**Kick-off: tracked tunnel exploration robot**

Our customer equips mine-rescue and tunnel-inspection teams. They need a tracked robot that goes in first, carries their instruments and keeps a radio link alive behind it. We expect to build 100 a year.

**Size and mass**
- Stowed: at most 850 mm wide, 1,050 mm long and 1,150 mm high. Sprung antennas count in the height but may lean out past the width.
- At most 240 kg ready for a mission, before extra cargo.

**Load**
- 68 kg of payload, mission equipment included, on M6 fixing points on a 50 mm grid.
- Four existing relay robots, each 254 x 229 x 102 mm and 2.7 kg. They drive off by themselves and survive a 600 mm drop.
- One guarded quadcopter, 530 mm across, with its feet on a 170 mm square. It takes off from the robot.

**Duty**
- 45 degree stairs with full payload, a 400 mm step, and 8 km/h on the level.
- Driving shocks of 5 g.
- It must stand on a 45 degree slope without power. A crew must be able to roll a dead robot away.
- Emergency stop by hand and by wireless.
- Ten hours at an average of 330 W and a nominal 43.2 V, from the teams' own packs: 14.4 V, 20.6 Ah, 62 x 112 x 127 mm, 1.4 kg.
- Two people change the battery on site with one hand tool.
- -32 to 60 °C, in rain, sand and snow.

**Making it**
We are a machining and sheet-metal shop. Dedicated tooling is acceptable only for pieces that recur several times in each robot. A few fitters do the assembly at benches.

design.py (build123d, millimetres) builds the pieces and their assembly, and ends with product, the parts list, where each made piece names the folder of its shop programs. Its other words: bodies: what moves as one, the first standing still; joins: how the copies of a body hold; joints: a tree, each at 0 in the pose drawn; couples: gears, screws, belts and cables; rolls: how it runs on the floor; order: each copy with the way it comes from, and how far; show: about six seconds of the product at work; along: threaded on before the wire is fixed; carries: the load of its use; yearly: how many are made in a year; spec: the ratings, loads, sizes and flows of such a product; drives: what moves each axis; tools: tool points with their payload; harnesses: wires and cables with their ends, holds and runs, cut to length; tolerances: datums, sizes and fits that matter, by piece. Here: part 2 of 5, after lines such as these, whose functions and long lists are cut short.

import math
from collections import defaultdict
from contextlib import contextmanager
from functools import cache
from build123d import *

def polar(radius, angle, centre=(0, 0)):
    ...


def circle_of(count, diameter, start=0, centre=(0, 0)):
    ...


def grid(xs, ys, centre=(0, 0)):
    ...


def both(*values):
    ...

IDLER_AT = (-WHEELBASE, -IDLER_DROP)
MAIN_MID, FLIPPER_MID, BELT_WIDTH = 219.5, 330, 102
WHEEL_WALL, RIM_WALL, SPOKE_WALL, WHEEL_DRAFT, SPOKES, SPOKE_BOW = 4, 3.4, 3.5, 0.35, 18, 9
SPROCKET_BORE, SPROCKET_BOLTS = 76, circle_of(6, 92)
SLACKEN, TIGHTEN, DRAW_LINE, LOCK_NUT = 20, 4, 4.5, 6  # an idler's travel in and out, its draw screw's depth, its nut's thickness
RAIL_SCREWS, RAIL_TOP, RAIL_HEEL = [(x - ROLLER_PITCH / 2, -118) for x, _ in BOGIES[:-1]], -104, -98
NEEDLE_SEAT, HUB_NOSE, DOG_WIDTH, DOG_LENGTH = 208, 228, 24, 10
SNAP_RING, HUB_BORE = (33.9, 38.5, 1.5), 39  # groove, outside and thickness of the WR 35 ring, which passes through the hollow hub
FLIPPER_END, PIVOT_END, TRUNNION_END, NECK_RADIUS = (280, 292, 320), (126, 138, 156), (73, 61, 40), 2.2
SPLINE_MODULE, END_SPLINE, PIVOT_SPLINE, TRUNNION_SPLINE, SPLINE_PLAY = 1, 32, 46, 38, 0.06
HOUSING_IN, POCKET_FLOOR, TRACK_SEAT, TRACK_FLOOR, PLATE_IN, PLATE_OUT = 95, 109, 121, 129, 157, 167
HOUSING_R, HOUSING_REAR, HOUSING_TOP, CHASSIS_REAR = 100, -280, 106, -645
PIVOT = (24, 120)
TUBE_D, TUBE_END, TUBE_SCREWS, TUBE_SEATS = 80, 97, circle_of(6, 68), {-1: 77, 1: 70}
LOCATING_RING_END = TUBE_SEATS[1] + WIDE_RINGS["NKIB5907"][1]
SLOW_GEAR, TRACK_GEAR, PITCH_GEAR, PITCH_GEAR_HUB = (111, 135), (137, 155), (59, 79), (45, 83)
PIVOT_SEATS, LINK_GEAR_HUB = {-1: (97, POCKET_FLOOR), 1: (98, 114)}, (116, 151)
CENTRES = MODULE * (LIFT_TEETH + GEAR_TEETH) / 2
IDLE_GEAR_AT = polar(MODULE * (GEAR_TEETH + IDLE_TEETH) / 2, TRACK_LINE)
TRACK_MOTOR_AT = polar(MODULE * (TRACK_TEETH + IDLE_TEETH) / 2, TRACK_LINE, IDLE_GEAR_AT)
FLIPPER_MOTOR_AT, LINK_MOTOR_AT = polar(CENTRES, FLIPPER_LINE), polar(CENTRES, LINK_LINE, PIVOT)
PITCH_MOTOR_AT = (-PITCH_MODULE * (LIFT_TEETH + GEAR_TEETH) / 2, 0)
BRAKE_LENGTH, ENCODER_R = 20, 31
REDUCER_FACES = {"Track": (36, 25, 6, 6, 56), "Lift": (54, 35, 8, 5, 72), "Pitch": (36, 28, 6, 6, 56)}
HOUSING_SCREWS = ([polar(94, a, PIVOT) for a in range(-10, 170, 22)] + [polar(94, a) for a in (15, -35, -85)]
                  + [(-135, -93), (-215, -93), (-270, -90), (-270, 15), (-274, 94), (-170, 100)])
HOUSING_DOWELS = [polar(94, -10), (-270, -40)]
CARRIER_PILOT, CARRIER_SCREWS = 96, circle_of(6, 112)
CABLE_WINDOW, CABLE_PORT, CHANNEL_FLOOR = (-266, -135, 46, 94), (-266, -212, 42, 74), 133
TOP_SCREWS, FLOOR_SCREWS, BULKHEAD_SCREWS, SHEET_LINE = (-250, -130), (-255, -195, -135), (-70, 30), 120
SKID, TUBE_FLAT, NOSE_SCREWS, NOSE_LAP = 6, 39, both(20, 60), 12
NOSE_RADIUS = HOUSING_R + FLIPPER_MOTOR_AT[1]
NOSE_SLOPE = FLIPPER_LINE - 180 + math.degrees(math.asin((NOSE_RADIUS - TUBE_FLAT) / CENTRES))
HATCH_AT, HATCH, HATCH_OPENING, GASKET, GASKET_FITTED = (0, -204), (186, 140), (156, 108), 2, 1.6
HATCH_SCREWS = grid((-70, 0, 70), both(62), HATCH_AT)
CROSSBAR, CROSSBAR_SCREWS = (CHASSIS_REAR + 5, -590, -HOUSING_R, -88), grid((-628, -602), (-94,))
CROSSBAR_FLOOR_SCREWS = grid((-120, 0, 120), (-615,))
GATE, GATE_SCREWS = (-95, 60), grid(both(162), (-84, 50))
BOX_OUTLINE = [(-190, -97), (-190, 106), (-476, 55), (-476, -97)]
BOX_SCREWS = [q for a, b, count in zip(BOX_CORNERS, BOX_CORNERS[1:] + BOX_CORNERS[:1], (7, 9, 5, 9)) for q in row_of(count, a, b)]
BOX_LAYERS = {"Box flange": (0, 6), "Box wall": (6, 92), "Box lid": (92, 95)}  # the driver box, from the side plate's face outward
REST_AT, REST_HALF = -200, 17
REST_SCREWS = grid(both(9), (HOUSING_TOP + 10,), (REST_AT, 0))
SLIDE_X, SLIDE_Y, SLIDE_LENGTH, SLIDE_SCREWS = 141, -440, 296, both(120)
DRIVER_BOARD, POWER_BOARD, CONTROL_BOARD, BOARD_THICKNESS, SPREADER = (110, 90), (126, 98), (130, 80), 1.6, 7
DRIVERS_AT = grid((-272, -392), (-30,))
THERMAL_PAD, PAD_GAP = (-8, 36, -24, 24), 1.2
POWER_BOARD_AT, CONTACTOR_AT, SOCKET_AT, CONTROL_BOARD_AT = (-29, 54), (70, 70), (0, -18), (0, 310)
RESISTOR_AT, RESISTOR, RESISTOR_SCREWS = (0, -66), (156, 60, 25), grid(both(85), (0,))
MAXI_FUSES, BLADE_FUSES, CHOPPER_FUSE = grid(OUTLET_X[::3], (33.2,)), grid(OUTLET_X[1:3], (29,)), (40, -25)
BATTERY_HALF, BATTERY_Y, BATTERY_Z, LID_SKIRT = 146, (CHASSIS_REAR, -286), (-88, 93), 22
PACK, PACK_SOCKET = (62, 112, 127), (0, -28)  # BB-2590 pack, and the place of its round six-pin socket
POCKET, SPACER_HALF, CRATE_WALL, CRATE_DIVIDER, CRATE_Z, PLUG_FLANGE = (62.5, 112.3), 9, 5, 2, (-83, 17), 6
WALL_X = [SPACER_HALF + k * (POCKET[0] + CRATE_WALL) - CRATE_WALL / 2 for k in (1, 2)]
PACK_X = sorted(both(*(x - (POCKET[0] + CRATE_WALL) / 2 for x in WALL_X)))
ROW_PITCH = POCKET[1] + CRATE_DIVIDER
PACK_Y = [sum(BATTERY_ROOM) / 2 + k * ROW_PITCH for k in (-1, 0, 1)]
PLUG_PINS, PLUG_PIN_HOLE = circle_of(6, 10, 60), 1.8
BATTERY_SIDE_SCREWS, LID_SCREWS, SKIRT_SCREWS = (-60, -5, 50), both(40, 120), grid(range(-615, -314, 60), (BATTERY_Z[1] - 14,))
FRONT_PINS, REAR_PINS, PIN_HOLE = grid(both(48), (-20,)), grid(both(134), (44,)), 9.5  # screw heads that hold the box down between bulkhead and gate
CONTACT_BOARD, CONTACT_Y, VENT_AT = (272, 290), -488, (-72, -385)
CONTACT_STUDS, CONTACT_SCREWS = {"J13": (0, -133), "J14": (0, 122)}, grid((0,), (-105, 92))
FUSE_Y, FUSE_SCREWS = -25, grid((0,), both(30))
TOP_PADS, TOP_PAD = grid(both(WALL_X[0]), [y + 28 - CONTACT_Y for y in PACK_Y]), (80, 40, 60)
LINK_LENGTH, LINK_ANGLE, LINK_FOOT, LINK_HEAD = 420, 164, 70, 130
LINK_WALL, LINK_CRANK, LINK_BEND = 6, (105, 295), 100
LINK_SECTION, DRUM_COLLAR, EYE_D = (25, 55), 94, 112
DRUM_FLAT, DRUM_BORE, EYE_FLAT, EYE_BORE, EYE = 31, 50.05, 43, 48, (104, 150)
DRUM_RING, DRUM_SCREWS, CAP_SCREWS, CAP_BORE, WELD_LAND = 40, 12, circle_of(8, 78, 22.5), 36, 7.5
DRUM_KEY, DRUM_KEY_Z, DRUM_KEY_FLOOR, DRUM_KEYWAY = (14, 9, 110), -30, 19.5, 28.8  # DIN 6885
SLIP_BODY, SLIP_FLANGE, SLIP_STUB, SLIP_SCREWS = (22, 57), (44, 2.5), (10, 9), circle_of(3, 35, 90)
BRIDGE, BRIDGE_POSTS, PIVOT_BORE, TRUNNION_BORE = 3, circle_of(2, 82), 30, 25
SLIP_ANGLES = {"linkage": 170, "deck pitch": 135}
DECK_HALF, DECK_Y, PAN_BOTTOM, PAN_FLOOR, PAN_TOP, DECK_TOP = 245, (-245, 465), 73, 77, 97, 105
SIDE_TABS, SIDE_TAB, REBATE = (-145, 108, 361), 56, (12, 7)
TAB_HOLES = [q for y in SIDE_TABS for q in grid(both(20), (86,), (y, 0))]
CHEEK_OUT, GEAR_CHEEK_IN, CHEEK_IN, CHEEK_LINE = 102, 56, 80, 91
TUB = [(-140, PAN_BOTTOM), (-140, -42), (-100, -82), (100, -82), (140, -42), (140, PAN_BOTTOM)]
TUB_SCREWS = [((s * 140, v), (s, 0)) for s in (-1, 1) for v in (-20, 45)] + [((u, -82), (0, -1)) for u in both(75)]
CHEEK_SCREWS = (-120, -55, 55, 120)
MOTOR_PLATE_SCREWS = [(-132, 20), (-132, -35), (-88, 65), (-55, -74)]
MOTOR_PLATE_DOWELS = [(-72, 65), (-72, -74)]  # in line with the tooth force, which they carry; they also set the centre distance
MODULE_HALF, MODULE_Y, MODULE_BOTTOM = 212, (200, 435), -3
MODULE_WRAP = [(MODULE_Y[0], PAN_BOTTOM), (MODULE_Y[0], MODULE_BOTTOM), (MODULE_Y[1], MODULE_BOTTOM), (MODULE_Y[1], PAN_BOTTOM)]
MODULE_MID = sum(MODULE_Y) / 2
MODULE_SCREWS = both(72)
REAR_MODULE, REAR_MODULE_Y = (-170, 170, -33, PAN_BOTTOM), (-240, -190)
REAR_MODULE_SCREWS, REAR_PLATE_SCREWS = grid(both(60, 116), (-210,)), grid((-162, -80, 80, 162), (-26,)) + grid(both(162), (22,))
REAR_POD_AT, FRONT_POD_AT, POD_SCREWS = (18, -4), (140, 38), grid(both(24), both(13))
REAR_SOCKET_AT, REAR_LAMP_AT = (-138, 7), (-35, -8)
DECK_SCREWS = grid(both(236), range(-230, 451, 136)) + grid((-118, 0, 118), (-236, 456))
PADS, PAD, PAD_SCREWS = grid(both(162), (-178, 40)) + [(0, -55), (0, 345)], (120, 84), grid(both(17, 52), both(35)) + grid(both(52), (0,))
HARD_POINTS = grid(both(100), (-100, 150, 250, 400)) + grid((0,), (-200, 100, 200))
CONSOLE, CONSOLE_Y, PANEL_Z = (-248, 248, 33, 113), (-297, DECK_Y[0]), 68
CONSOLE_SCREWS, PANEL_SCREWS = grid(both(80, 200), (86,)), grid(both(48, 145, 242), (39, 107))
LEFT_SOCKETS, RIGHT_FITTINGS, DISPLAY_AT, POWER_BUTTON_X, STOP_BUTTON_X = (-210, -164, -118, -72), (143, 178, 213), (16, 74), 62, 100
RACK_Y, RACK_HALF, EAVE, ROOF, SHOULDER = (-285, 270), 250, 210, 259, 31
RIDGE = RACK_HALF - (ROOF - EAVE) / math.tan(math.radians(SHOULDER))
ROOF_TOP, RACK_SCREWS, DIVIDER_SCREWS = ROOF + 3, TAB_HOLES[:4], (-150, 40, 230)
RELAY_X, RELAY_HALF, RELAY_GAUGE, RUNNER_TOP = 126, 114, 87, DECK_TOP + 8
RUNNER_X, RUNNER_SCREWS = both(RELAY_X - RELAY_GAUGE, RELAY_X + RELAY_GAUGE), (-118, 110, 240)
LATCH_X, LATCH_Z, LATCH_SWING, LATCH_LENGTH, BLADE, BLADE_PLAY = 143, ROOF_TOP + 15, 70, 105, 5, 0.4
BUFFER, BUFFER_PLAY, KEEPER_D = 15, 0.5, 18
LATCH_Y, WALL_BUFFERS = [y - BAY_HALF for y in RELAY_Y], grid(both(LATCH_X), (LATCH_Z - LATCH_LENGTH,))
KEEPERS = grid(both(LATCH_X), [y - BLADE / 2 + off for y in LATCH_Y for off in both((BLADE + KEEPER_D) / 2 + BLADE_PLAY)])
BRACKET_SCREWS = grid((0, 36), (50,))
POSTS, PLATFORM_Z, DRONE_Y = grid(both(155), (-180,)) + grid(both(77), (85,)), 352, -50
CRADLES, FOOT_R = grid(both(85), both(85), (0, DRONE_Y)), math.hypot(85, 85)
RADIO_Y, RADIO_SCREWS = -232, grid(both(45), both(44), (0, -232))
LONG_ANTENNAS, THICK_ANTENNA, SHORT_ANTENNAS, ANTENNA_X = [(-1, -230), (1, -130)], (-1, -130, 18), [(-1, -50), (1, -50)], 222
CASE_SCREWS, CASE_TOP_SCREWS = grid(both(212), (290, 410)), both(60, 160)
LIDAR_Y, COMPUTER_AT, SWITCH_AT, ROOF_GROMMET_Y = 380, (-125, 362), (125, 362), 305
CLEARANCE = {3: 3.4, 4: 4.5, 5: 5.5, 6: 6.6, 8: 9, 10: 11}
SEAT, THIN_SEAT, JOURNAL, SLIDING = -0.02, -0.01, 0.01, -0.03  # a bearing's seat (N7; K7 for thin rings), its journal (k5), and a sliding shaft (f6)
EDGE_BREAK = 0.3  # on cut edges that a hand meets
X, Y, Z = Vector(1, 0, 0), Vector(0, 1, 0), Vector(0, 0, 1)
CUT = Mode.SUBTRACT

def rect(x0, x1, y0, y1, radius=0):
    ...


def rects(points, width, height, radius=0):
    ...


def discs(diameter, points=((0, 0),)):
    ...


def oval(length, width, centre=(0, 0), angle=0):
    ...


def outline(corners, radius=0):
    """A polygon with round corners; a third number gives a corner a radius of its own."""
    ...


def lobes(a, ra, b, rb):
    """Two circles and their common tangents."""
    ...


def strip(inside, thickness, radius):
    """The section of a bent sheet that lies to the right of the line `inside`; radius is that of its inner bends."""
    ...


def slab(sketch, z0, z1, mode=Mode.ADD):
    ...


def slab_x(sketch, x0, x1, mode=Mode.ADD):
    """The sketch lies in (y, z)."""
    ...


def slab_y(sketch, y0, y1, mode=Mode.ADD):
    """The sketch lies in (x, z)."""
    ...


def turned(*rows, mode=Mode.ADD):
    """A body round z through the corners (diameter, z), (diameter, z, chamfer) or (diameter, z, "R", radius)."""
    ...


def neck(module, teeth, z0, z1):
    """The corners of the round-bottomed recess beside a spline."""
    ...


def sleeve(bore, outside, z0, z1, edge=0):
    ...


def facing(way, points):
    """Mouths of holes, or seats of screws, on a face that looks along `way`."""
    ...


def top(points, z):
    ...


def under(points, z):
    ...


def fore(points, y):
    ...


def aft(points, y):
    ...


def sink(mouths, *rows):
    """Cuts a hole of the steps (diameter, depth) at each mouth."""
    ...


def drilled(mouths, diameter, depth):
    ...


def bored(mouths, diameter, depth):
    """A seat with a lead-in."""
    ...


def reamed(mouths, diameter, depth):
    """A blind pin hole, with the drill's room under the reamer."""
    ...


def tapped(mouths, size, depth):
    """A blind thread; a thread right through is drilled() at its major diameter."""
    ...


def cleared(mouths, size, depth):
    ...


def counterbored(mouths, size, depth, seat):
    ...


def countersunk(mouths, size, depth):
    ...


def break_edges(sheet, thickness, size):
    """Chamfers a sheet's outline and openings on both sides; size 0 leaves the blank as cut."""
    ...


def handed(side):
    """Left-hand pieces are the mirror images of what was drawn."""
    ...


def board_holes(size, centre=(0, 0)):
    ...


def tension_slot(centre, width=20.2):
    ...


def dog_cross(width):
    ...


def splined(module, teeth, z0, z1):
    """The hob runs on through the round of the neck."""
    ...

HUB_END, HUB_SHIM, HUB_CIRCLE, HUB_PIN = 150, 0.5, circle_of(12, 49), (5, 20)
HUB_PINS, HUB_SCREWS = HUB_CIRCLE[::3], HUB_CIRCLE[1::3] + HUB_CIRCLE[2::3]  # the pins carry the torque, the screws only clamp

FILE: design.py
def make_drive_hub():
    journal, seat = 60 + JOURNAL, 55 + SEAT
    web, tips = MAIN_MID - WHEEL_WALL / 2, HUB_NOSE + DOG_LENGTH
    with BuildPart() as p:  # seats for two 71912 bearings, a 65 mm seal and an NA 4907-2RS; the slots in its nose drive the flipper hub
        turned((HUB_BORE, HUB_END + HUB_SHIM, 0.5), (journal, HUB_END + HUB_SHIM, 0.5),
               (journal, 199), (65, 199, 0.5), (65, 208), (108, 208, 0.5), (108, web, 0.5), (SPROCKET_BORE - 0.3, web), (SPROCKET_BORE - 0.3, tips, 0.5),
               (56, tips, 0.5), (56, HUB_NOSE + 1), (seat, HUB_NOSE + 0.5), (seat, NEEDLE_SEAT), (47, NEEDLE_SEAT), (47, NEEDLE_SEAT - 3), (HUB_BORE, NEEDLE_SEAT - 3))
        slab(dog_cross(DOG_WIDTH), HUB_NOSE, tips, CUT)
        tapped(under(HUB_SCREWS, HUB_END + HUB_SHIM), 6, 12)
        sink(under(HUB_PINS, HUB_END + HUB_SHIM), (HUB_PIN[0], 0), (HUB_PIN[0], 15), (0, 16.5))
        drilled(top(SPROCKET_BOLTS, web), 8, web - 208)
    return p.part


def make_hub_carrier():
    seat = 85 + SEAT
    with BuildPart() as p:
        turned((seat, PLATE_IN, 0.5), (CARRIER_PILOT - 0.04, PLATE_IN, 0.5), (CARRIER_PILOT - 0.04, PLATE_OUT), (126, PLATE_OUT, 0.5), (126, PLATE_OUT + 6, 0.5),
               (98, PLATE_OUT + 6), (98, 206, 1), (seat, 206, 0.5), (seat, 186), (79, 186), (79, 170), (seat, 170))
        cleared(top(CARRIER_SCREWS, PLATE_OUT + 6), 6, 6)
    return p.part


def make_shaft_spacer():
    with BuildPart() as p:  # bears on the bearing's inner ring only
        sleeve(35.1, 40, LOCATING_RING_END, SLOW_GEAR[0], 0.3)
    return p.part


def make_gear_collar():
    with BuildPart() as p:
        sleeve(40.1, 44.5, TUBE_END, SLOW_GEAR[0], 0.3)
    return p.part


# ---------------------------------------------------------------- chassis
def housing_outline(lobe):
    with BuildSketch() as s:
        add(lobes((0, 0), HOUSING_R, PIVOT, lobe))
        add(outline([(0, -HOUSING_R), (0, HOUSING_TOP), (HOUSING_REAR, HOUSING_TOP, 10), (HOUSING_REAR, -HOUSING_R, 10)]))
        fillet([v for v in s.vertices() if abs(v.Y - HOUSING_TOP) < 0.01 and v.X > -150], 12)
    return s.sketch


def encoder_screws(centre, angle):
    return [polar(s * 9, angle + 90, polar(ENCODER_R + 6.5, angle, centre)) for s in (-1, 1)]


def bridge_posts(joint, centre=(0, 0)):
    return [polar(x, SLIP_ANGLES[joint], centre) for x, _ in BRIDGE_POSTS]


def reducer_screws(size, centre=(0, 0), angle=0):
    return circle_of(*REDUCER_FACES[size][3:], angle, centre)


def housing(side):
    """The right one holds the linkage gear; the left one the flipper gear, the linkage's encoder and its cable way."""
    motor = LINK_MOTOR_AT if side > 0 else FLIPPER_MOTOR_AT
    lift_screws, (seat, boss) = reducer_screws("Lift", motor, -90 * side), PIVOT_SEATS[side]
    with BuildPart() as p:
        slab(housing_outline(HOUSING_R if side > 0 else 60), HOUSING_IN, PLATE_IN)
        fillet(p.edges().group_by(Axis.Z)[0], 8)
        if side < 0:
            slab(housing_outline(HOUSING_R), 128, PLATE_IN)
        with BuildSketch(Plane.XY.offset(POCKET_FLOOR)):  # gear room
            Circle(88)
            add(discs(176 if side > 0 else 100, [PIVOT]))
            add(outline(circle_of(len(lift_screws), 92, -90 * side, motor), 8))
        extrude(amount=PLATE_IN - POCKET_FLOOR, mode=CUT)
        slab(rect(-260, 0, -82, 38, 12), TRACK_FLOOR, PLATE_IN, CUT)
        slab(discs(104, [TRACK_MOTOR_AT]), HOUSING_IN, TRACK_SEAT, CUT)
        slab(rect(*CABLE_WINDOW, 12), HOUSING_IN, PLATE_IN, CUT)
        if side < 0:
            slab(outline([(0, 145), (-45, 135), (-72, 96), (-160, 92), (-160, 56), (-80, 56), (-38, 92), (0, 100)], 12), CHANNEL_FLOOR, PLATE_IN, CUT)
            tapped(top(encoder_screws(PIVOT, 80), POCKET_FLOOR), 3, 6)
            tapped(top(bridge_posts("linkage", PIVOT), POCKET_FLOOR), 4, 8)
        else:
            slab(discs(94, [PIVOT]), POCKET_FLOOR, boss)
            tapped(top(encoder_screws((0, 0), 270), POCKET_FLOOR), 3, 6)
            drilled(top([(-45, -55)], POCKET_FLOOR), 12, POCKET_FLOOR - HOUSING_IN)
        bored(under([(0, 0)], HOUSING_IN), TUBE_D, TUBE_END - HOUSING_IN)
        drilled(under([(0, 0)], HOUSING_IN), 50, 20)
        bored(top([PIVOT], boss), (80 if side > 0 else 72) + THIN_SEAT, boss - seat)  # NJ 1010 roller bearing at the gear, 61910 at the free end
        drilled(under([PIVOT], HOUSING_IN), 68, 20)
        bored(under([motor], HOUSING_IN), REDUCER_FACES["Lift"][0], POCKET_FLOOR - HOUSING_IN)
        counterbored(top(lift_screws, POCKET_FLOOR), 8, POCKET_FLOOR - HOUSING_IN, 7)
        bored(under([TRACK_MOTOR_AT], TRACK_SEAT), REDUCER_FACES["Track"][0], TRACK_FLOOR - TRACK_SEAT)
        countersunk(top(reducer_screws("Track", TRACK_MOTOR_AT), TRACK_FLOOR), 6, TRACK_FLOOR - TRACK_SEAT)
        counterbored(top(TUBE_SCREWS, POCKET_FLOOR), 6, 12, 6)
        drilled(top([IDLE_GEAR_AT], TRACK_FLOOR), 12, TRACK_FLOOR - HOUSING_IN)
        tapped(top(HOUSING_SCREWS, PLATE_IN), 5, 13)
        reamed(top(HOUSING_DOWELS, PLATE_IN), 6, 10)
        tapped(facing(Y, [(u, HOUSING_TOP, SHEET_LINE) for u in TOP_SCREWS]), 4, 8)
        tapped(facing(-Y, [(u, -HOUSING_R, SHEET_LINE) for u in FLOOR_SCREWS]), 6, 16)
        tapped(facing(-X, [(HOUSING_REAR, v, SHEET_LINE) for v in BULKHEAD_SCREWS]), 5, 10)
        handed(side)
    return p.part


def make_right_housing():
    return housing(1)


def make_left_housing():
    return housing(-1)


def lobe_pockets():
    """Recesses between ribs, inside the ring of screws round the linkage's pivot."""
    with BuildSketch() as one:
        Circle(82)
        Circle(36, mode=CUT)
        add(outline([(5, 0), polar(120, -27.5, (5, 0)), polar(120, 27.5, (5, 0))]), mode=Mode.INTERSECT)
        fillet([v for v in one.vertices() if abs(v.Y) > 1], 7)
    with BuildSketch() as s:
        with Locations([Location(PIVOT, 15 + 55 * k) for k in range(4)]):
            add(one.sketch)
    return s.sketch


def side_plate(side):
    thick = PLATE_OUT - PLATE_IN
    with BuildPart() as p:
        with BuildSketch(Plane.XY.offset(PLATE_IN)):
            add(lobes((0, 0), HOUSING_R + 5, PIVOT, HOUSING_R + 5))
            add(outline([polar(HOUSING_R + 5, 115, PIVOT), (-235, 114.6, 60), (-545, 88, 20), (-585, 60, 20), (CHASSIS_REAR, 60, 4), (CHASSIS_REAR, -103, 4),
                         (-560, -127, 30), (-115.6, -127, 60), polar(HOUSING_R + 5, -80)]))
        extrude(amount=thick)
        slab(tension_slot(IDLER_AT), PLATE_IN, PLATE_OUT, CUT)
        slab(lobe_pockets(), PLATE_OUT - 4, PLATE_OUT, CUT)
        slab(rect(*CABLE_PORT, 12), PLATE_IN, PLATE_OUT, CUT)
        bored(top([(0, 0)], PLATE_OUT), CARRIER_PILOT, thick)
        drilled(top([IDLE_GEAR_AT], PLATE_OUT), 12, thick)
        front, rear = HOUSING_DOWELS  # the rear dowel sits in a slot that points at the front one
        drilled(top(CARRIER_SCREWS + [front], PLATE_OUT), 6, thick)
        slab(oval(9, 6.04, rear, math.degrees(math.atan2(front[1] - rear[1], front[0] - rear[0]))), PLATE_IN, PLATE_OUT, CUT)
        counterbored(top(HOUSING_SCREWS + CROSSBAR_SCREWS + REST_SCREWS, PLATE_OUT), 5, thick, 5.5)
        cleared(top(RAIL_SCREWS, PLATE_OUT), 8, thick)
        drilled(top(BOX_SCREWS, PLATE_OUT), 4, thick)
        drilled(top([q for at in DRIVERS_AT for q in board_holes(DRIVER_BOARD, at)], PLATE_OUT), 3, thick)
        cleared(facing(-X, [(CHASSIS_REAR, IDLER_AT[1], PLATE_OUT - DRAW_LINE)]), 5, 45)
        tapped(facing(-X, [(CHASSIS_REAR, v, w) for w, v in GATE_SCREWS if w > 0]), 5, 12)
        handed(side)
    return p.part


def make_right_side_plate():
    return side_plate(1)


def make_left_side_plate():
    return side_plate(-1)


def box_layer(name, outside, inside=None):
    """A layer of the cover inside the track's loop; each edge is an inset from BOX_OUTLINE and a corner radius."""
    inset = lambda by, radius: outline([(x + dx * by, y + dy * by) for (x, y), (dx, dy) in zip(BOX_OUTLINE, ((-1, 1), (-1, -1.2), (1, -0.84), (1, 1)))], radius)
    start, end = BOX_LAYERS[name]
    slab(inset(*outside), 0, end - start)
    if inside:
        slab(inset(*inside), 0, end - start, CUT)


def make_box_flange():
    with BuildPart() as p:
        box_layer("Box flange", (0.4, 12), (19, 10))
        cleared(top(BOX_SCREWS, 6), 4, 6)
    return p.part


def make_box_wall():
    with BuildPart() as p:  # a 3 mm strip, folded at four corners and closed by one weld
        box_layer("Box wall", (16, 7), (19, 4))
    return p.part


def make_box_lid():
    with BuildPart() as p:  # set back by half a wall, to leave room for the weld
        box_layer("Box lid", (17.5, 5.5))
    return p.part


def make_cross_tube():
    seat = 55 + THIN_SEAT
    left, right = ([(TUBE_D - 0.04, s * TUBE_END, 0.5), (seat, s * TUBE_END, 0.5), (seat, s * z), (50, s * z)] for s, z in TUBE_SEATS.items())
    ends = circle_of(len(TUBE_SCREWS), 2 * TUBE_SCREWS[0][0], -NOSE_SLOPE)
    with BuildPart() as p:  # seats for the flipper shaft's needle bearings; the skid plate's nose lies on the flat toward -y
        turned(*right, *left[::-1])
        slab(rect(-20, 20, -TUBE_D, -TUBE_FLAT), -TUBE_END, TUBE_END, CUT)
        tapped(top(ends, TUBE_END) + under(ends, -TUBE_END), 6, 12)
        drilled(facing(-Y, [(0, -TUBE_FLAT, z) for z in NOSE_SCREWS]), 6, 16)
    return p.part


def link_rest(side):
    slope = math.radians(180 - LINK_ANGLE)
    underside = lambda x: PIVOT[1] + (PIVOT[0] - x) * math.tan(slope) - LINK_SECTION[1] / 2 / math.cos(slope)
    rear, front = REST_AT - REST_HALF, REST_AT + REST_HALF
    with BuildPart() as p:  # the lowered link lies on it, so that driving shocks pass by its weld and its gears
        slab(outline([(rear, HOUSING_TOP + 2), (front, HOUSING_TOP + 2), (front, underside(front)), (rear, underside(rear))], 2), HOUSING_IN, PLATE_IN)
        tapped(top(REST_SCREWS, PLATE_IN), 5, 13)
        handed(side)
    return p.part


def make_right_link_rest():
    return link_rest(1)


def make_left_link_rest():
    return link_rest(-1)


# The pieces that span the chassis are drawn as they stand: x across, y forward, z up from the axle.
def make_crossbar():
    with BuildPart() as p:
        slab_x(rect(*CROSSBAR), -PLATE_IN, PLATE_IN)
        for s in (-1, 1):
            tapped(facing(s * X, [(s * PLATE_IN, *q) for q in CROSSBAR_SCREWS]), 5, 13)
        drilled(under(CROSSBAR_FLOOR_SCREWS, CROSSBAR[2]), 6, 12)
    return p.part


FLOOR_HOLES, SLIDE_HOLES = grid(both(SHEET_LINE), FLOOR_SCREWS) + CROSSBAR_FLOOR_SCREWS, grid(both(SLIDE_X), SLIDE_SCREWS, (0, SLIDE_Y))
NOSE_HOLES = facing((0, *polar(1, NOSE_SLOPE - 90)), [(x, *polar(TUBE_FLAT + SKID, NOSE_SLOPE - 90)) for x in NOSE_SCREWS])


def wrapped_sheet(rear, level, centre, angle, tongue, wide_to, thickness):
    """A cover whose tongue is rolled round a motor and ends at the cross tube."""
    radius, up = abs(level - centre[1]), level < 0
    corner = (centre[0] + radius * math.tan(math.radians(angle / 2)), level)
    line = [(rear, level), corner, polar(tongue, angle if up else -angle, corner)]
    slab_x(strip(line if up else line[::-1], thickness, radius), 0.5 - PLATE_IN, PLATE_IN - 0.5)
    for s in (-1, 1):
        slab(rect(s * (HOUSING_IN - 0.5), s * PLATE_OUT, wide_to, 60), -150, 150, CUT)


def make_floor_panel(edge=EDGE_BREAK):
    to_flat = NOSE_RADIUS * math.tan(math.radians(NOSE_SLOPE / 2)) + math.sqrt(CENTRES ** 2 - (NOSE_RADIUS - TUBE_FLAT) ** 2)
    with BuildPart() as p:  # bears on both housings, the cross tube, the bulkhead and the crossbar; its screws lie flush
        wrapped_sheet(CROSSBAR[0], -HOUSING_R, FLIPPER_MOTOR_AT, NOSE_SLOPE, to_flat + NOSE_LAP, -105, SKID)
        break_edges(p, SKID, edge)
        countersunk(under(FLOOR_HOLES, -HOUSING_R - SKID) + NOSE_HOLES, 6, SKID)
        countersunk(under(SLIDE_HOLES, -HOUSING_R - SKID), 4, SKID)
    return p.part


def make_motor_cover():
    with BuildPart() as p:
        wrapped_sheet(HOUSING_REAR - 5, HOUSING_TOP, LINK_MOTOR_AT, 62, 74.6, -92, 2)
        slab(rects([HATCH_AT], *HATCH_OPENING, 10), HOUSING_TOP, HOUSING_TOP + 2, CUT)
        cleared(under(grid(both(SHEET_LINE), TOP_SCREWS), HOUSING_TOP), 4, 2)
        drilled(under(HATCH_SCREWS, HOUSING_TOP), 5.4, 2)  # M4 clinch nuts
    return p.part


def hatch_layer(thickness, opening=False):
    with BuildPart() as p:
        slab(rects([HATCH_AT], *HATCH, 10), 0, thickness)
        if opening:
            slab(rects([HATCH_AT], *HATCH_OPENING, 10), 0, thickness, CUT)
        cleared(under(HATCH_SCREWS, 0), 4, thickness)
    return p.part


def make_service_hatch():
    return hatch_layer(3)


def make_hatch_gasket():
    return hatch_layer(GASKET, opening=True)


def make_bulkhead():
    with BuildPart() as p:
        slab_y(rect(0.5 - PLATE_IN, PLATE_IN - 0.5, 0.05 - HOUSING_R, HOUSING_TOP - 0.05, 2), HOUSING_REAR - 5, HOUSING_REAR)
        slab_y(rects([SOCKET_AT], 42, 22, 3), HOUSING_REAR - 5, HOUSING_REAR, CUT)
        countersunk(aft(grid(both(SHEET_LINE), BULKHEAD_SCREWS), HOUSING_REAR - 5), 5, 5)
        drilled(fore(board_holes(POWER_BOARD, POWER_BOARD_AT), HOUSING_REAR), 3, 5)
        drilled(fore(FRONT_PINS, HOUSING_REAR), 5, 5)
        drilled(fore(grid((0,), both(27), CONTACTOR_AT) + grid(both(29), (0,), SOCKET_AT) + [(x, RESISTOR_AT[1]) for x, _ in RESISTOR_SCREWS], HOUSING_REAR), 4, 5)
    return p.part


def make_battery_slide():
    h, guide = SLIDE_LENGTH / 2, BATTERY_HALF + 0.5 - SLIDE_X
    with BuildPart() as p:  # its lip steers the box onto the pins and the plug
        slab(rect(-15, 15, -h, h), -HOUSING_R, BATTERY_Z[0])
        slab(outline([(15, -h), (15, h), (12, h), (guide, h - 25), (guide, 25 - h), (12, -h)]), BATTERY_Z[0], BATTERY_Z[0] + 12)
        drilled(under(grid((0,), SLIDE_SCREWS), -HOUSING_R), 4, 12)
    return p.part


def make_gate():
    z0, z1 = GATE
    mid, a, b = (z0 + z1) / 2, PLATE_IN - 14, (z1 - z0) / 2 - 14
    with BuildPart() as p:
        edge = [(PLATE_OUT, z0, 3), (PLATE_OUT, z0 + 22, 3), (PLATE_IN, z0 + 30, 7), (PLATE_IN, z1 - 30, 7), (PLATE_OUT, z1 - 22, 3), (PLATE_OUT, z1, 3)]
        slab_y(outline(edge + [(-x, z, r) for x, z, r in edge[::-1]]), CHASSIS_REAR - 10, CHASSIS_REAR)
        for s in (-1, 1):
            slab_y(outline([(s * 15, mid), (s * a, mid + b - 7), (s * a, mid - b + 7)], 5), CHASSIS_REAR - 10, CHASSIS_REAR, CUT)
            slab_y(outline([(0, mid + s * 7), (a - 15, mid + s * b), (15 - a, mid + s * b)], 5), CHASSIS_REAR - 10, CHASSIS_REAR, CUT)
        cleared(fore(GATE_SCREWS, CHASSIS_REAR), 5, 10)
        slab_y(discs(PIN_HOLE, REAR_PINS), CHASSIS_REAR - 10, CHASSIS_REAR, CUT)
    return p.part


# ---------------------------------------------------------------- battery box
BATTERY_ENDS, PLUG_BACK = (BATTERY_Y[0] + 5, BATTERY_Y[1] - 4), BATTERY_Y[1] - 2.5
PACK_TOP = BATTERY_Z[0] + 2 + PACK[2]
CONTACT_Z = PACK_TOP + PLUG_FLANGE
PACK_PLUGS = grid(PACK_X, PACK_Y, (PACK_SOCKET[0], PACK_SOCKET[1] - CONTACT_Y))
HANDLE_Y, HANDLE_SCREWS = PACK_Y[1], both(60)


def battery_side_screws(y, x):
    return [m for s in (-1, 1) for m in facing(s * X, [(s * x, y, z) for z in BATTERY_SIDE_SCREWS])]


def skirt_screws(x):
    return [m for s in (-1, 1) for m in facing(s * X, [(s * x, *q) for q in SKIRT_SCREWS])]


def make_battery_tray():
    x, (z0, z1) = BATTERY_HALF - 2, BATTERY_Z
    with BuildPart() as p:
        slab_y(strip([(-x, z1 - 2), (-x, z0 + 2), (x, z0 + 2), (x, z1 - 2)], 2, 2), *BATTERY_Y)
        drilled(skirt_screws(BATTERY_HALF), 5.4, 2)  # M4 clinch nuts
        for y in BATTERY_ENDS:
            cleared(battery_side_screws(y, BATTERY_HALF), 4, 2)
    return p.part


def battery_end(y, thickness):
    x, (z0, z1) = BATTERY_HALF - 2, BATTERY_Z
    slab_y(outline([(-x, z1), (-x, z0 + 2, 4), (x, z0 + 2, 4), (x, z1)]), y - thickness / 2, y + thickness / 2)
    tapped(battery_side_screws(y, x) + top(grid(LID_SCREWS, (y,)), z1), 4, 8)


def make_battery_back():
    with BuildPart() as p:
        battery_end(BATTERY_ENDS[0], 10)
        slab_y(rects([(0, -28)], 124, 68, 10), BATTERY_Y[0], BATTERY_Y[0] + 8, CUT)
        drilled(aft(REAR_PINS, BATTERY_Y[0]), 5, 10)
    return p.part


def make_battery_front():
    with BuildPart() as p:
        battery_end(BATTERY_ENDS[1], 8)
        slab_y(rects([SOCKET_AT], 76, 26, 7), PLUG_BACK, BATTERY_Y[1], CUT)
        slab_y(rects([SOCKET_AT], 16, 20, 5), BATTERY_Y[1] - 8, BATTERY_Y[1], CUT)
        drilled(fore(grid(both(29), (0,), SOCKET_AT), BATTERY_Y[1]), 3, 8)
        drilled(fore(FRONT_PINS, BATTERY_Y[1]), PIN_HOLE, 5.5)
    return p.part


def make_crate_wall():
    half, (z0, z1) = (3 * ROW_PITCH - CRATE_DIVIDER) / 2 - 0.2, CRATE_Z
    with BuildPart() as p:  # two walls and two dividers are halved together on each side of the spacer
        slab_x(rect(-half, half, z0, z1, 3), -CRATE_WALL / 2, CRATE_WALL / 2)
        slab_x(rects(grid(both(ROW_PITCH / 2), (z1,)), CRATE_DIVIDER + 0.1, z1 - z0), -CRATE_WALL, CRATE_WALL, CUT)
        slab_x(rects(grid((-ROW_PITCH, 0, ROW_PITCH), ((z0 + z1) / 2,)), 72, 60, 10), -CRATE_WALL, CRATE_WALL, CUT)
    return p.part


def make_crate_divider():
    (z0, z1), mid, notch = CRATE_Z, sum(CRATE_Z) / 2, WALL_X[1] - CRATE_WALL / 2
    with BuildPart() as p:
        slab_y(outline([(SPACER_HALF + 0.2, z0), (notch, z0), (notch, mid), (notch + 4.5, mid), (notch + 4.5, z1), (SPACER_HALF + 0.2, z1)]), -CRATE_DIVIDER / 2, CRATE_DIVIDER / 2)
        slab_y(rects([(WALL_X[0], z0)], CRATE_WALL + 0.1, z1 - z0), -CRATE_DIVIDER, CRATE_DIVIDER, CUT)
    return p.part


def make_pack_spacer():
    half = SPACER_HALF
    with BuildPart() as p:  # the inner wall of six pockets; it carries the contact board
        slab_x(rect(CONTACT_Y - 116, CONTACT_Y + 116, BATTERY_Z[0] + 2, CONTACT_Z, 4), -half, half)
        slab_x(rects(grid(both(54), (-24,), (CONTACT_Y, 0)), 92, 94, 10), -half, half, CUT)
        tapped(top([(x, CONTACT_Y + y) for x, y in contact_holes()], CONTACT_Z), 4, 13)
    return p.part


def make_battery_lid(edge=EDGE_BREAK):
    x, z = BATTERY_HALF + 0.05, BATTERY_Z[1]
    with BuildPart() as p:  # its skirts lap over the tray's sides
        slab_y(strip([(x, z - LID_SKIRT), (x, z), (-x, z), (-x, z - LID_SKIRT)], 2, 2), *BATTERY_Y)
        break_edges(p, 2, edge)
        cleared(under(grid(LID_SCREWS, BATTERY_ENDS), z) + skirt_screws(x + 2), 4, 2)
        cleared(under(grid(HANDLE_SCREWS, (HANDLE_Y,)), z), 6, 2)
        drilled(under([VENT_AT], z), 16.3, 2)
    return p.part


def contact_holes():
    return CONTACT_SCREWS + [(x, FUSE_Y + y) for x, y in FUSE_SCREWS]


def contact_windows():
    return rects(TOP_PADS[:2] + TOP_PADS[3:5], TOP_PAD[0] + 4, TOP_PAD[1] + 4, 3)


def make_contact_board():
    with BuildPart() as p:  # carries a mating plug for each pack, and joins them
        slab(rects([(0, 0)], *CONTACT_BOARD), 0, BOARD_THICKNESS)
        slab(contact_windows(), 0, BOARD_THICKNESS, CUT)
        drilled(under(contact_holes(), 0), 4.3, BOARD_THICKNESS)
        drilled(under([(x + u, y + v) for x, y in PACK_PLUGS for u, v in PLUG_PINS], 0), PLUG_PIN_HOLE, BOARD_THICKNESS)
    return p.part


# ---------------------------------------------------------------- boards
def bare_board(size, pegs=()):
    with BuildPart() as p:
        slab(rects([(0, 0)], *size), 0, BOARD_THICKNESS)
        drilled(under(board_holes(size), 0), 3.2, BOARD_THICKNESS)
        if pegs:
            drilled(under(pegs, 0), 2.4, BOARD_THICKNESS)
    return p.part


def make_driver_board():
    return bare_board(DRIVER_BOARD)


def make_power_board():
    return bare_board(POWER_BOARD, BLADE_FUSES + [CHOPPER_FUSE])


def make_controller_board():
    return bare_board(CONTROL_BOARD)


def make_heat_spreader():
    with BuildPart() as p:
        slab(rects([(0, 0)], *DRIVER_BOARD, 5), 0, 3)
        slab(discs(7, board_holes(DRIVER_BOARD)), 3, SPREADER)
        slab(rect(*THERMAL_PAD, 2), 3, SPREADER - PAD_GAP)
        cleared(top(board_holes(DRIVER_BOARD), SPREADER), 3, SPREADER)
    return p.part


# ---------------------------------------------------------------- linkage: x along the link
def drum_ring(radius):
    return [Location(Plane((*q, DRUM_RING), z_dir=(*q, 0))) for q in circle_of(DRUM_SCREWS, 2 * radius)]


def make_pivot_drum():
    land = LINK_SECTION[0] / 2 + WELD_LAND
    end = [(TUBE_D, LINK_FOOT - land), (DRUM_COLLAR, LINK_FOOT - land), (DRUM_COLLAR, LINK_FOOT + land, 1), (TUBE_D, LINK_FOOT + land),
           (TUBE_D, HOUSING_IN - 2), (62, HOUSING_IN - 2), (62, HOUSING_IN, 0.3), (DRUM_BORE, HOUSING_IN, 0.3)]
    with BuildPart() as p:  # keyway toward +x, links toward -x
        turned(*end, *[(d, -z, *c) for d, z, *c in end[::-1]])
        for s in (-1, 1):
            slab_y(rect(-50, -DRUM_FLAT, s * (LINK_FOOT - land - 1), s * (LINK_FOOT + land + 1)), -40, 40, CUT)
        slab(rect(0, DRUM_KEYWAY, -DRUM_KEY[0] / 2, DRUM_KEY[0] / 2), -HOUSING_IN, HOUSING_IN, CUT)
        sink(drum_ring(TUBE_D / 2), (14.64, 0), (CLEARANCE[6], 4.02), (CLEARANCE[6], 17))  # heads 0.6 under the crown
        drilled(facing(-X, [(-DRUM_FLAT, 0, LINK_FOOT)]), 16, 12)  # cable way
    return p.part


def make_pivot_shaft():
    journal, tip = 50 + JOURNAL, SPLINE_MODULE * (PIVOT_SPLINE + 2)
    (pilot, spline, end), left, right, hub = PIVOT_END, -PIVOT_SEATS[-1][1], PIVOT_SEATS[1][1], LINK_GEAR_HUB[1]
    with BuildPart() as p:
        turned((PIVOT_BORE, -119, 2), (journal, -119, 1), (journal, left - 2.15), (47, left - 2.15), (47, left), (journal, left), (journal, right), (50 + SLIDING, right + 1),
               (50 + SLIDING, pilot, 0.5), *neck(SPLINE_MODULE, PIVOT_SPLINE, pilot, spline), (tip, spline), (tip, hub), (45.5, hub), (45.5, hub + 2), (tip, hub + 2),
               (tip, end), (PIVOT_BORE, end, 0.5))
        splined(SPLINE_MODULE, PIVOT_SPLINE, spline, end)
        slab_x(oval(DRUM_KEY[2], DRUM_KEY[0], (0, DRUM_KEY_Z), 90), -30, -DRUM_KEY_FLOOR, CUT)
        drilled(drum_ring(26), 6, 13)
        drilled(facing(X, [(26, 0, LINK_FOOT)]), 16, 17)
    return p.part

LINK_PATH = [(DRUM_FLAT, 0, LINK_FOOT), (LINK_CRANK[0], 0, LINK_FOOT), (LINK_CRANK[1], 0, LINK_HEAD), (LINK_LENGTH - EYE_FLAT, 0, LINK_HEAD)]


def make_link():
    with BuildPart() as p:
        with BuildLine() as path:
            FilletPolyline(*LINK_PATH, radius=LINK_BEND)
        with BuildSketch(Plane(LINK_PATH[0], x_dir=Z, z_dir=X)):
            RectangleRounded(*LINK_SECTION, LINK_WALL + 1)
            RectangleRounded(*[size - 2 * LINK_WALL for size in LINK_SECTION], 1, mode=CUT)
        sweep(path=path.line)
    return p.part


def make_link_eye():
    with BuildPart() as p:
        turned((EYE_BORE, EYE[0], 0.5), (76, EYE[0], 1), (76, EYE[0] + 6), (EYE_D, EYE[0] + 6, 1), (EYE_D, EYE[1], 1), (EYE_BORE, EYE[1], 0.5))
        slab(rect(-60, -EYE_FLAT, -40, 40), *EYE, CUT)
        tapped(top(CAP_SCREWS, EYE[1]), 8, 16)
        drilled(facing(-X, [(-EYE_FLAT, 0, LINK_HEAD)]), 16, 25)  # cable way
    return p.part


def make_deck_trunnion():
    (pilot, spline, end), body, hub = TRUNNION_END, 40 + SLIDING, PITCH_GEAR_HUB[0]
    with BuildPart() as p:  # seats for a 61908 bearing and a 48 mm seal; open at its flange, where the link harness is led round the corner
        turned((TRUNNION_BORE, end, 1), (body, end), (body, hub - 2), (37.5, hub - 2), (37.5, hub), (body, hub), (body, spline), *neck(SPLINE_MODULE, TRUNNION_SPLINE, spline, pilot),
               (body, pilot), (body, 82), (40 + JOURNAL, 83), (40 + JOURNAL, 95), (EYE_BORE - 0.08, 95, 1), (EYE_BORE - 0.08, EYE[1]), (98, EYE[1], 0.5), (98, EYE[1] + 6, 1),
               (CAP_BORE, EYE[1] + 6, 0.5), (CAP_BORE, 118), (TRUNNION_BORE, 108))
        splined(SPLINE_MODULE, TRUNNION_SPLINE, end, spline)
        cleared(top(CAP_SCREWS, EYE[1] + 6), 8, 6)
        drilled(facing(-X, [(-24, 0, LINK_HEAD)]), 16, 12)
    return p.part


def make_slip_ring_bridge():
    with BuildPart() as p:  # holds a slip ring's flange over the end of a hollow axis
        for post in BRIDGE_POSTS:
            slab(lobes((0, 0), SLIP_FLANGE[0] / 2 + 1, post, 6), 0, BRIDGE)
        drilled(under([(0, 0)], 0), SLIP_BODY[0] + 0.5, BRIDGE)
        drilled(under(SLIP_SCREWS, 0), 3, BRIDGE)
        cleared(under(BRIDGE_POSTS, 0), 4, BRIDGE)
    return p.part


def make_link_cap():
    spigot = CAP_BORE + 0.07
    with BuildPart() as p:
        turned((0, 3), (62, 3, 1), (62, 0, 1), (spigot, 0), (spigot, -7, 0.5), (0, -7))
    return p.part


# ---------------------------------------------------------------- tub and deck
def cheek(side, inner):
    room = [(-124, 57), (-124, -35), (-93, -66), (93, -66), (124, -35), (124, 57)]
    with BuildPart() as p:
        slab(outline([(*q, 0 if q[1] == PAN_BOTTOM else 4) for q in TUB]), inner, CHEEK_OUT)
        with BuildSketch(Plane.XY.offset(inner)):
            add(outline(room, 10))
            Circle(70)
            Circle(46, mode=CUT)
        extrude(amount=CHEEK_OUT - 5 - inner, mode=CUT)
        if inner < CHEEK_IN:
            slab(discs(100), inner, CHEEK_IN, CUT)
            tapped(under(MOTOR_PLATE_SCREWS, inner), 6, 14)
            reamed(under(MOTOR_PLATE_DOWELS, inner), 8, 12)
        bored(top([(0, 0)], CHEEK_OUT), 62 + THIN_SEAT, 19)  # 61908 bearing and seal
        drilled(top([(0, 0)], CHEEK_OUT), 56, 25)
        tapped(facing(Y, [(u, PAN_BOTTOM, CHEEK_LINE) for u in CHEEK_SCREWS]), 6, 10)
        tapped([m for at, way in TUB_SCREWS for m in facing((*way, 0), [(*at, CHEEK_LINE)])], 4, 8)
        handed(side)
    return p.part


def make_gear_cheek():
    return cheek(-1, GEAR_CHEEK_IN)


def make_tub_cheek():
    with BuildPart() as p:
        add(cheek(1, CHEEK_IN))
        tapped(under(encoder_screws((0, 0), 270), CHEEK_IN), 3, 6)
        tapped(under(bridge_posts("deck pitch"), CHEEK_IN), 4, 8)
    return p.part


def make_motor_plate():
    z0, z1 = GEAR_CHEEK_IN - 8, GEAR_CHEEK_IN
    with BuildPart() as p:
        slab(outline([(-139, 40), (-139, -41), (-99, -81), (-44, -81), (-44, 52), (-62, 72), (-100, 72)], 6), z0, z1)
        drilled(top([PITCH_MOTOR_AT], z1), REDUCER_FACES["Pitch"][0], 8)
        countersunk(top(reducer_screws("Pitch", PITCH_MOTOR_AT), z1), 6, 8)
        cleared(top(MOTOR_PLATE_SCREWS, z1), 6, 8)
        drilled(top(MOTOR_PLATE_DOWELS, z1), 8, 8)
        handed(-1)
    return p.part


PITCH_DRIVER_AT = (12, 16)


def tub_screws(lift):
    return [m for (y, z), (dy, dz) in TUB_SCREWS for m in facing((0, dy, dz), [(x, y + lift * dy, z + lift * dz) for x in both(CHEEK_LINE)])]


def make_tub_shell():
    with BuildPart() as p:
        slab_x(strip(TUB, 2, 2), -CHEEK_OUT, CHEEK_OUT)
        cleared(tub_screws(2), 4, 2)
        drilled(aft(board_holes(DRIVER_BOARD, PITCH_DRIVER_AT), TUB[-1][0]), 4.2, 2)  # M3 clinch nuts
    return p.part


PAN_SCREWS = grid(both(MODULE_HALF - 6), MODULE_SCREWS, (0, MODULE_MID)) + REAR_MODULE_SCREWS


def make_deck_pan():
    y0, y1 = DECK_Y[0] + 18, DECK_Y[1] - 18
    with BuildPart() as p:
        slab(rect(-DECK_HALF, DECK_HALF, *DECK_Y, 18), PAN_BOTTOM, PAN_TOP)
        with BuildSketch(Plane.XY.offset(PAN_FLOOR)):  # bays between ribs
            add(rect(-101, 101, y0, y1, 12))
            for s in (-1, 1):
                for a, b in ((y0, -70), (-64, 170), (176, y1)):
                    add(rect(s * 107, s * (DECK_HALF - 18), a, b, 12))
        extrude(amount=PAN_TOP - PAN_FLOOR, mode=CUT)
        with BuildSketch(Plane.XY.offset(PAN_BOTTOM)):  # the rim is rebated between the mounting tabs
            add(rects(grid(both(DECK_HALF), (sum(DECK_Y) / 2,)), 2 * REBATE[0], DECK_Y[1] - DECK_Y[0]))
            add(rects(grid((0,), SIDE_TABS), 2 * DECK_HALF, SIDE_TAB, 1), mode=CUT)
            fillet([v for v in vertices() if abs(v.X) < DECK_HALF - REBATE[0] / 2 and DECK_Y[0] + 1 < v.Y < DECK_Y[1] - 1], 7)
        extrude(amount=REBATE[1], mode=CUT)
        for opening in ((-50, 74, -120, 125), (-95, 95, 215, 420), (-45, 45, -225, -198)):
            slab(rect(*opening, 12), PAN_BOTTOM, PAN_FLOOR, CUT)
        cleared(top(grid(both(CHEEK_LINE), CHEEK_SCREWS), PAN_FLOOR), 6, 4)
        cleared(top(PAN_SCREWS, PAN_FLOOR), 5, 4)
        tapped(top(DECK_SCREWS, PAN_TOP), 5, 10)
        tapped(aft(CONSOLE_SCREWS, DECK_Y[0]) + [m for s in (-1, 1) for m in facing(s * X, [(s * DECK_HALF, *q) for q in TAB_HOLES])], 5, 10)
        drilled(aft(grid(both(40), (87,)), DECK_Y[0]), 14, 18)
    return p.part


def unit_screws(centre):
    return grid(both(40), both(68), centre)


def make_deck_plate():
    thick = DECK_TOP - PAN_TOP
    with BuildPart() as p:
        slab(rect(-DECK_HALF, DECK_HALF, *DECK_Y, 18), PAN_TOP, DECK_TOP)
        slab(rects(PADS, PAD[0] + 1, PAD[1] + 1, 7), DECK_TOP - 3, DECK_TOP, CUT)
        slab(rects(PADS, 84, 54, 10), PAN_TOP, DECK_TOP, CUT)
        drilled(top([(x + a, y + b) for x, y in PADS for a, b in PAD_SCREWS], DECK_TOP), 3, thick)
        countersunk(top(DECK_SCREWS, DECK_TOP), 5, thick)
        drilled(top(HARD_POINTS + CASE_SCREWS, DECK_TOP), 6, thick)  # M6 hard points on a 50 mm grid
        drilled(top(grid(RUNNER_X, RUNNER_SCREWS) + unit_screws(COMPUTER_AT) + unit_screws(SWITCH_AT), DECK_TOP), 4, thick)
    return p.part


def pad_cover(port=0):
    with BuildPart() as p:
        slab(rects([(0, 0)], *PAD, 7), 0, 3)
        countersunk(top(PAD_SCREWS, 3), 3, 3)
        if port:
            drilled(top([(0, 0)], 3), port, 3)
    return p.part


def make_pad_cover():
    return pad_cover()


def make_ported_pad_cover():
    return pad_cover(40)


def module_screws(lift):
    """Seats round the edge of a module's side plate, in (y, z), with y from its middle."""
    half = (MODULE_Y[1] - MODULE_Y[0]) / 2 + lift
    return [((s * half, 50), (s, 0)) for s in (-1, 1)] + [((y, MODULE_BOTTOM - lift), (0, -1)) for y in MODULE_SCREWS]


def make_module_side():
    half = (MODULE_Y[1] - MODULE_Y[0]) / 2
    with BuildPart() as p:
        slab(outline([(-half, PAN_BOTTOM), (-half, MODULE_BOTTOM, 4), (half, MODULE_BOTTOM, 4), (half, PAN_BOTTOM)]), -6, 6)
        slab(rects(grid((-94, -48, 0, 48, 94), (22,)), 32, 40, 7), 2, 6, CUT)
        tapped(facing(Y, [(u, PAN_BOTTOM, 0) for u in MODULE_SCREWS]), 5, 10)
        tapped([m for at, way in module_screws(0) for m in facing((*way, 0), [(*at, 0)])], 4, 8)
    return p.part


def module_shell_screws():
    return [m for (y, z), way in module_screws(2) for m in facing((0, *way), [(x, MODULE_MID + y, z) for x in both(MODULE_HALF - 6)])]


def pod_opening(centre, y):
    drilled(aft([centre], y), 24, 3)
    cleared(aft([(centre[0] + x, centre[1] + z) for x, z in POD_SCREWS], y), 3, 3)


def make_module_shell(edge=EDGE_BREAK):
    with BuildPart() as p:
        slab_x(strip(MODULE_WRAP, 2, 2), -MODULE_HALF, MODULE_HALF)
        break_edges(p, 2, edge)
        cleared(module_shell_screws(), 4, 2)
        pod_opening(FRONT_POD_AT, MODULE_Y[1])
        drilled(top(board_holes(CONTROL_BOARD, CONTROL_BOARD_AT), MODULE_BOTTOM), 4.2, 2)  # M3 clinch standoffs
    return p.part


RECEIVER_X, RECEIVER_SCREWS, RECEIVER_GLAND = -116, grid(both(24), (-215,), (-116, 0)), (36, -20)


def make_rear_module():
    x0, x1, z0, z1 = REAR_MODULE
    y0, y1 = REAR_MODULE_Y
    with BuildPart() as p:
        slab_y(outline([(x0, z1), (x0, z0, 8), (x1, z0, 8), (x1, z1)]), y0, y1)
        slab_y(rect(x0 + 14, x1 - 14, z0 + 11, z1 - 14, 10), y0, y1 - 4, CUT)
        slab_y(rect(-40, 40, 40, z1), y0, y1 - 4, CUT)  # cable way
        tapped(aft(REAR_PLATE_SCREWS, y0), 4, 8)
        tapped(top(REAR_MODULE_SCREWS, z1), 5, 9.5)
        cleared(under(RECEIVER_SCREWS, z0), 5, 11)
        drilled(top(RECEIVER_SCREWS, z1), 10, 14)  # for the driver; the pan covers them
    return p.part


def make_rear_module_plate(edge=EDGE_BREAK):
    y = REAR_MODULE_Y[0]
    with BuildPart() as p:
        slab_y(rect(*REAR_MODULE[:3], PAN_BOTTOM - 0.5, 8), y - 2, y)
        break_edges(p, 2, edge)
        cleared(fore(REAR_PLATE_SCREWS, y), 4, 2)
        pod_opening(REAR_POD_AT, y - 2)
        drilled(fore([REAR_SOCKET_AT], y), 22.3, 2)
        drilled(fore([REAR_LAMP_AT], y), 16.3, 2)
    return p.part


def make_camera_pod():
    with BuildPart() as p:
        slab(rects([(0, 0)], 58, 42, 5), 0, 8)
        slab(rects([(0, 0)], 39, 35, 5), 0, 3.3, CUT)
        slab(rects([(0, 0)], 32, 28, 5), 0, 8, CUT)
        cleared(top(POD_SCREWS, 8), 3, 8)
    return p.part


def make_pod_window():
    with BuildPart() as p:
        slab(rects([(0, 0)], 38, 34, 5), 0, 3)
    return p.part


def make_console():
    x0, x1, z0, z1 = CONSOLE
    y0, y1 = CONSOLE_Y
    with BuildPart() as p:
        slab_y(rect(*CONSOLE, 5), y0, y1)
        slab_y(rect(x0 + 8, x1 - 8, z0 + 10, z1 - 10, 10), y0, y1 - 4, CUT)
        tapped(aft(PANEL_SCREWS, y0), 4, 8)
        cleared(fore(CONSOLE_SCREWS, y1), 5, 4)
        drilled(fore(grid(both(40), (87,)), y1), 14, 4)
    return p.part


DISPLAY_SCREWS = grid(both(24), (0,), DISPLAY_AT)


def make_control_panel(edge=EDGE_BREAK):
    y = CONSOLE_Y[0]
    with BuildPart() as p:
        slab_y(rect(*CONSOLE, 5), y - 2, y)
        slab_y(rects([DISPLAY_AT], 37, 15, 1), y - 2, y, CUT)
        break_edges(p, 2, edge)
        drilled(fore(grid((*LEFT_SOCKETS, STOP_BUTTON_X, *RIGHT_FITTINGS), (PANEL_Z,)), y), 22.3, 2)  # IEC 60947 22 mm panel holes
        drilled(fore([(POWER_BUTTON_X, PANEL_Z)], y), 16.3, 2)
        cleared(fore(PANEL_SCREWS, y), 4, 2)
        cleared(fore(DISPLAY_SCREWS, y), 3, 2)
    return p.part


def escutcheon(holes, margin):
    with BuildPart() as p:
        slab_y(rect(holes[0] - margin, holes[-1] + margin, PANEL_Z - 22.5, PANEL_Z + 22.5, 4), CONSOLE_Y[0] - 4, CONSOLE_Y[0] - 2)
        drilled(fore(grid(holes, (PANEL_Z,)), CONSOLE_Y[0] - 2), 22.3, 2)
    return p.part


def make_socket_plate():
    return escutcheon(LEFT_SOCKETS[:2], 22)


def make_switch_plate():
    return escutcheon(RIGHT_FITTINGS, 20)


# ---------------------------------------------------------------- rack
def on_shoulder(side, y, x=ANTENNA_X):
    """A place on the outside of the rack's sloping shoulder: z is its normal, and x runs uphill."""
    normal = Vector(side * math.sin(math.radians(SHOULDER)), 0, math.cos(math.radians(SHOULDER)))
    inside = Vector(side * x, y, EAVE + (RACK_HALF - x) * math.tan(math.radians(SHOULDER)))
    return Location(Plane(inside + normal * 3, x_dir=normal.cross(Y) * side, z_dir=normal))


ANTENNA_SEATS = [on_shoulder(*q) for q in LONG_ANTENNAS] + [on_shoulder(*THICK_ANTENNA[:2], 212)] + [on_shoulder(*q, 202) for q in SHORT_ANTENNAS]
BRACKET_HOLES = [(s * (LATCH_X - u), y + w) for s in (-1, 1) for y in LATCH_Y for u, w in BRACKET_SCREWS]


def make_rack_hood(edge=EDGE_BREAK):
    half = [(RACK_HALF, 76), (RACK_HALF, EAVE), (RIDGE, ROOF)]
    with BuildPart() as p:
        slab_y(strip(half + [(-x, z) for x, z in half[::-1]], 3, 4), *RACK_Y)
        slab_x(rects(grid((-206, -74, 58, 190), (152,)), 112, 72, 14), -260, 260, CUT)
        for s in (-1, 1):
            cleared(facing(s * X, [(s * (RACK_HALF + 3), *q) for q in RACK_SCREWS]), 5, 3)
            for y in LATCH_Y:
                slab(rect(s * (LATCH_X - 78), s * (LATCH_X + 13), y - BLADE - BLADE_PLAY, y + BLADE_PLAY, 2), ROOF, ROOF_TOP, CUT)
        slab(rects(grid(both(38), (-110, -25)), 44, 70, 10), ROOF, ROOF_TOP, CUT)
        break_edges(p, 3, edge)
        cleared(top(POSTS + KEEPERS + grid((0,), DIVIDER_SCREWS), ROOF_TOP), 5, 3)
        drilled(top(RADIO_SCREWS + BRACKET_HOLES, ROOF_TOP), 5.4, 3)  # M4 clinch nuts
        drilled(ANTENNA_SEATS, 16.3, 3)
    return p.part


def make_rack_spacer():
    with BuildPart() as p:
        slab(rect(SIDE_TABS[0] - SIDE_TAB / 2, SIDE_TABS[1] + SIDE_TAB / 2, 76, 96, 3), 0, RACK_HALF - DECK_HALF)
        cleared(under(RACK_SCREWS, 0), 5, RACK_HALF - DECK_HALF)
    return p.part


def make_rack_divider():
    with BuildPart() as p:
        slab_x(outline([(RACK_Y[0] - 5, ROOF), (RACK_Y[0] - 5, RUNNER_TOP + 1), (-235, RUNNER_TOP + 1, 10), (-215, DECK_TOP), (RACK_Y[1], DECK_TOP), (RACK_Y[1], ROOF)]), -6, 6)
        slab_x(rects(grid((-188, -10, 168), (182,)), 160, 108, 20), -6, 6, CUT)
        tapped(top(grid((0,), DIVIDER_SCREWS), ROOF), 5, 11)
    return p.part


def make_bay_runner():
    with BuildPart() as p:
        slab(rect(-24, 24, DECK_Y[0] + 2, RACK_Y[1] - 2, 4), DECK_TOP, RUNNER_TOP)
        counterbored(top(grid((0,), RUNNER_SCREWS), RUNNER_TOP), 5, 8, 5)  # oversize for M4: the strip grows with heat
    return p.part


def make_latch():
    with BuildPart() as p:  # hangs along +x from the servo's horn
        slab(lobes((0, 0), 12, (LATCH_LENGTH, 0), BUFFER / 2), -BLADE, 0)
        cleared(top(HORN_SCREWS, 0), 3, BLADE)
        cleared(top([(LATCH_LENGTH, 0)], 0), 4, BLADE)
    return p.part


def make_latch_keeper():
    with BuildPart() as p:  # the shut latch hangs between two of these, which take the relay robot's weight on a slope
        turned((0, ROOF - 33), (KEEPER_D, ROOF - 33, 1), (KEEPER_D, ROOF, 0.5), (0, ROOF))
        tapped(top([(0, 0)], ROOF) + under([(0, 0)], ROOF - 33), 5, 11)
    return p.part


def servo_bracket(side):
    with BuildPart() as p:  # x inward and y up from the servo's shaft
        slab(rect(-21, 44, -15, 14), 15, 23)
        slab(rect(-21, 44, -15, -11), 15, 57)
        slab(rect(-10.3, 30.3, -10.5, 15), 15, 23, CUT)
        drilled(under(SERVO_SCREWS, 15), 2.3, 8)
        cleared(facing(Y, [(u, -11, w) for u, w in BRACKET_SCREWS]), 4, 4)
        handed(side)
    return p.part


SERVO_SCREWS, HORN_SCREWS = grid((-14.5, 34.5), (0,)), grid(both(7), (0,))


def make_right_servo_bracket():
    return servo_bracket(1)


def make_left_servo_bracket():
    return servo_bracket(-1)


def make_platform_post():
    with BuildPart() as p:
        turned((0, ROOF_TOP), (14, ROOF_TOP, 0.5), (14, PLATFORM_Z, 0.5), (0, PLATFORM_Z))
        tapped(top([(0, 0)], PLATFORM_Z) + under([(0, 0)], ROOF_TOP), 5, 11)
    return p.part


def make_drone_platform(edge=EDGE_BREAK):
    with BuildPart() as p:
        slab(outline([(-168, -195), (168, -195), (168, 30), (100, 100), (-100, 100), (-168, 30)], 14), PLATFORM_Z, PLATFORM_Z + 3)
        slab(rects(grid((0,), both(80), (0, DRONE_Y)), 110, 64, 20), PLATFORM_Z, PLATFORM_Z + 3, CUT)
        slab(rects(grid(both(112), (DRONE_Y,)), 64, 100, 14), PLATFORM_Z, PLATFORM_Z + 3, CUT)
        break_edges(p, 3, edge)
        slab(rect(-10.3, 10.3, DRONE_Y - 30.3, DRONE_Y + 10.3, 1), PLATFORM_Z, PLATFORM_Z + 3, CUT)  # for the lock's servo
        drilled(under([(0, DRONE_Y - u) for u, _ in SERVO_SCREWS], PLATFORM_Z), 4.2, 3)  # M3 clinch nuts
        cleared(under(POSTS, PLATFORM_Z), 5, 3)
        drilled(under(CRADLES, PLATFORM_Z), 5.4, 3)  # M4 clinch nuts
    return p.part


def make_drone_cradle():
    with BuildPart() as p:
        turned((4.5, 0), (32, 0), (42, 12), (42, 14.5), (36, 14.5), (19, 7), (9, 7), (9, 4), (4.5, 4))
    return p.part
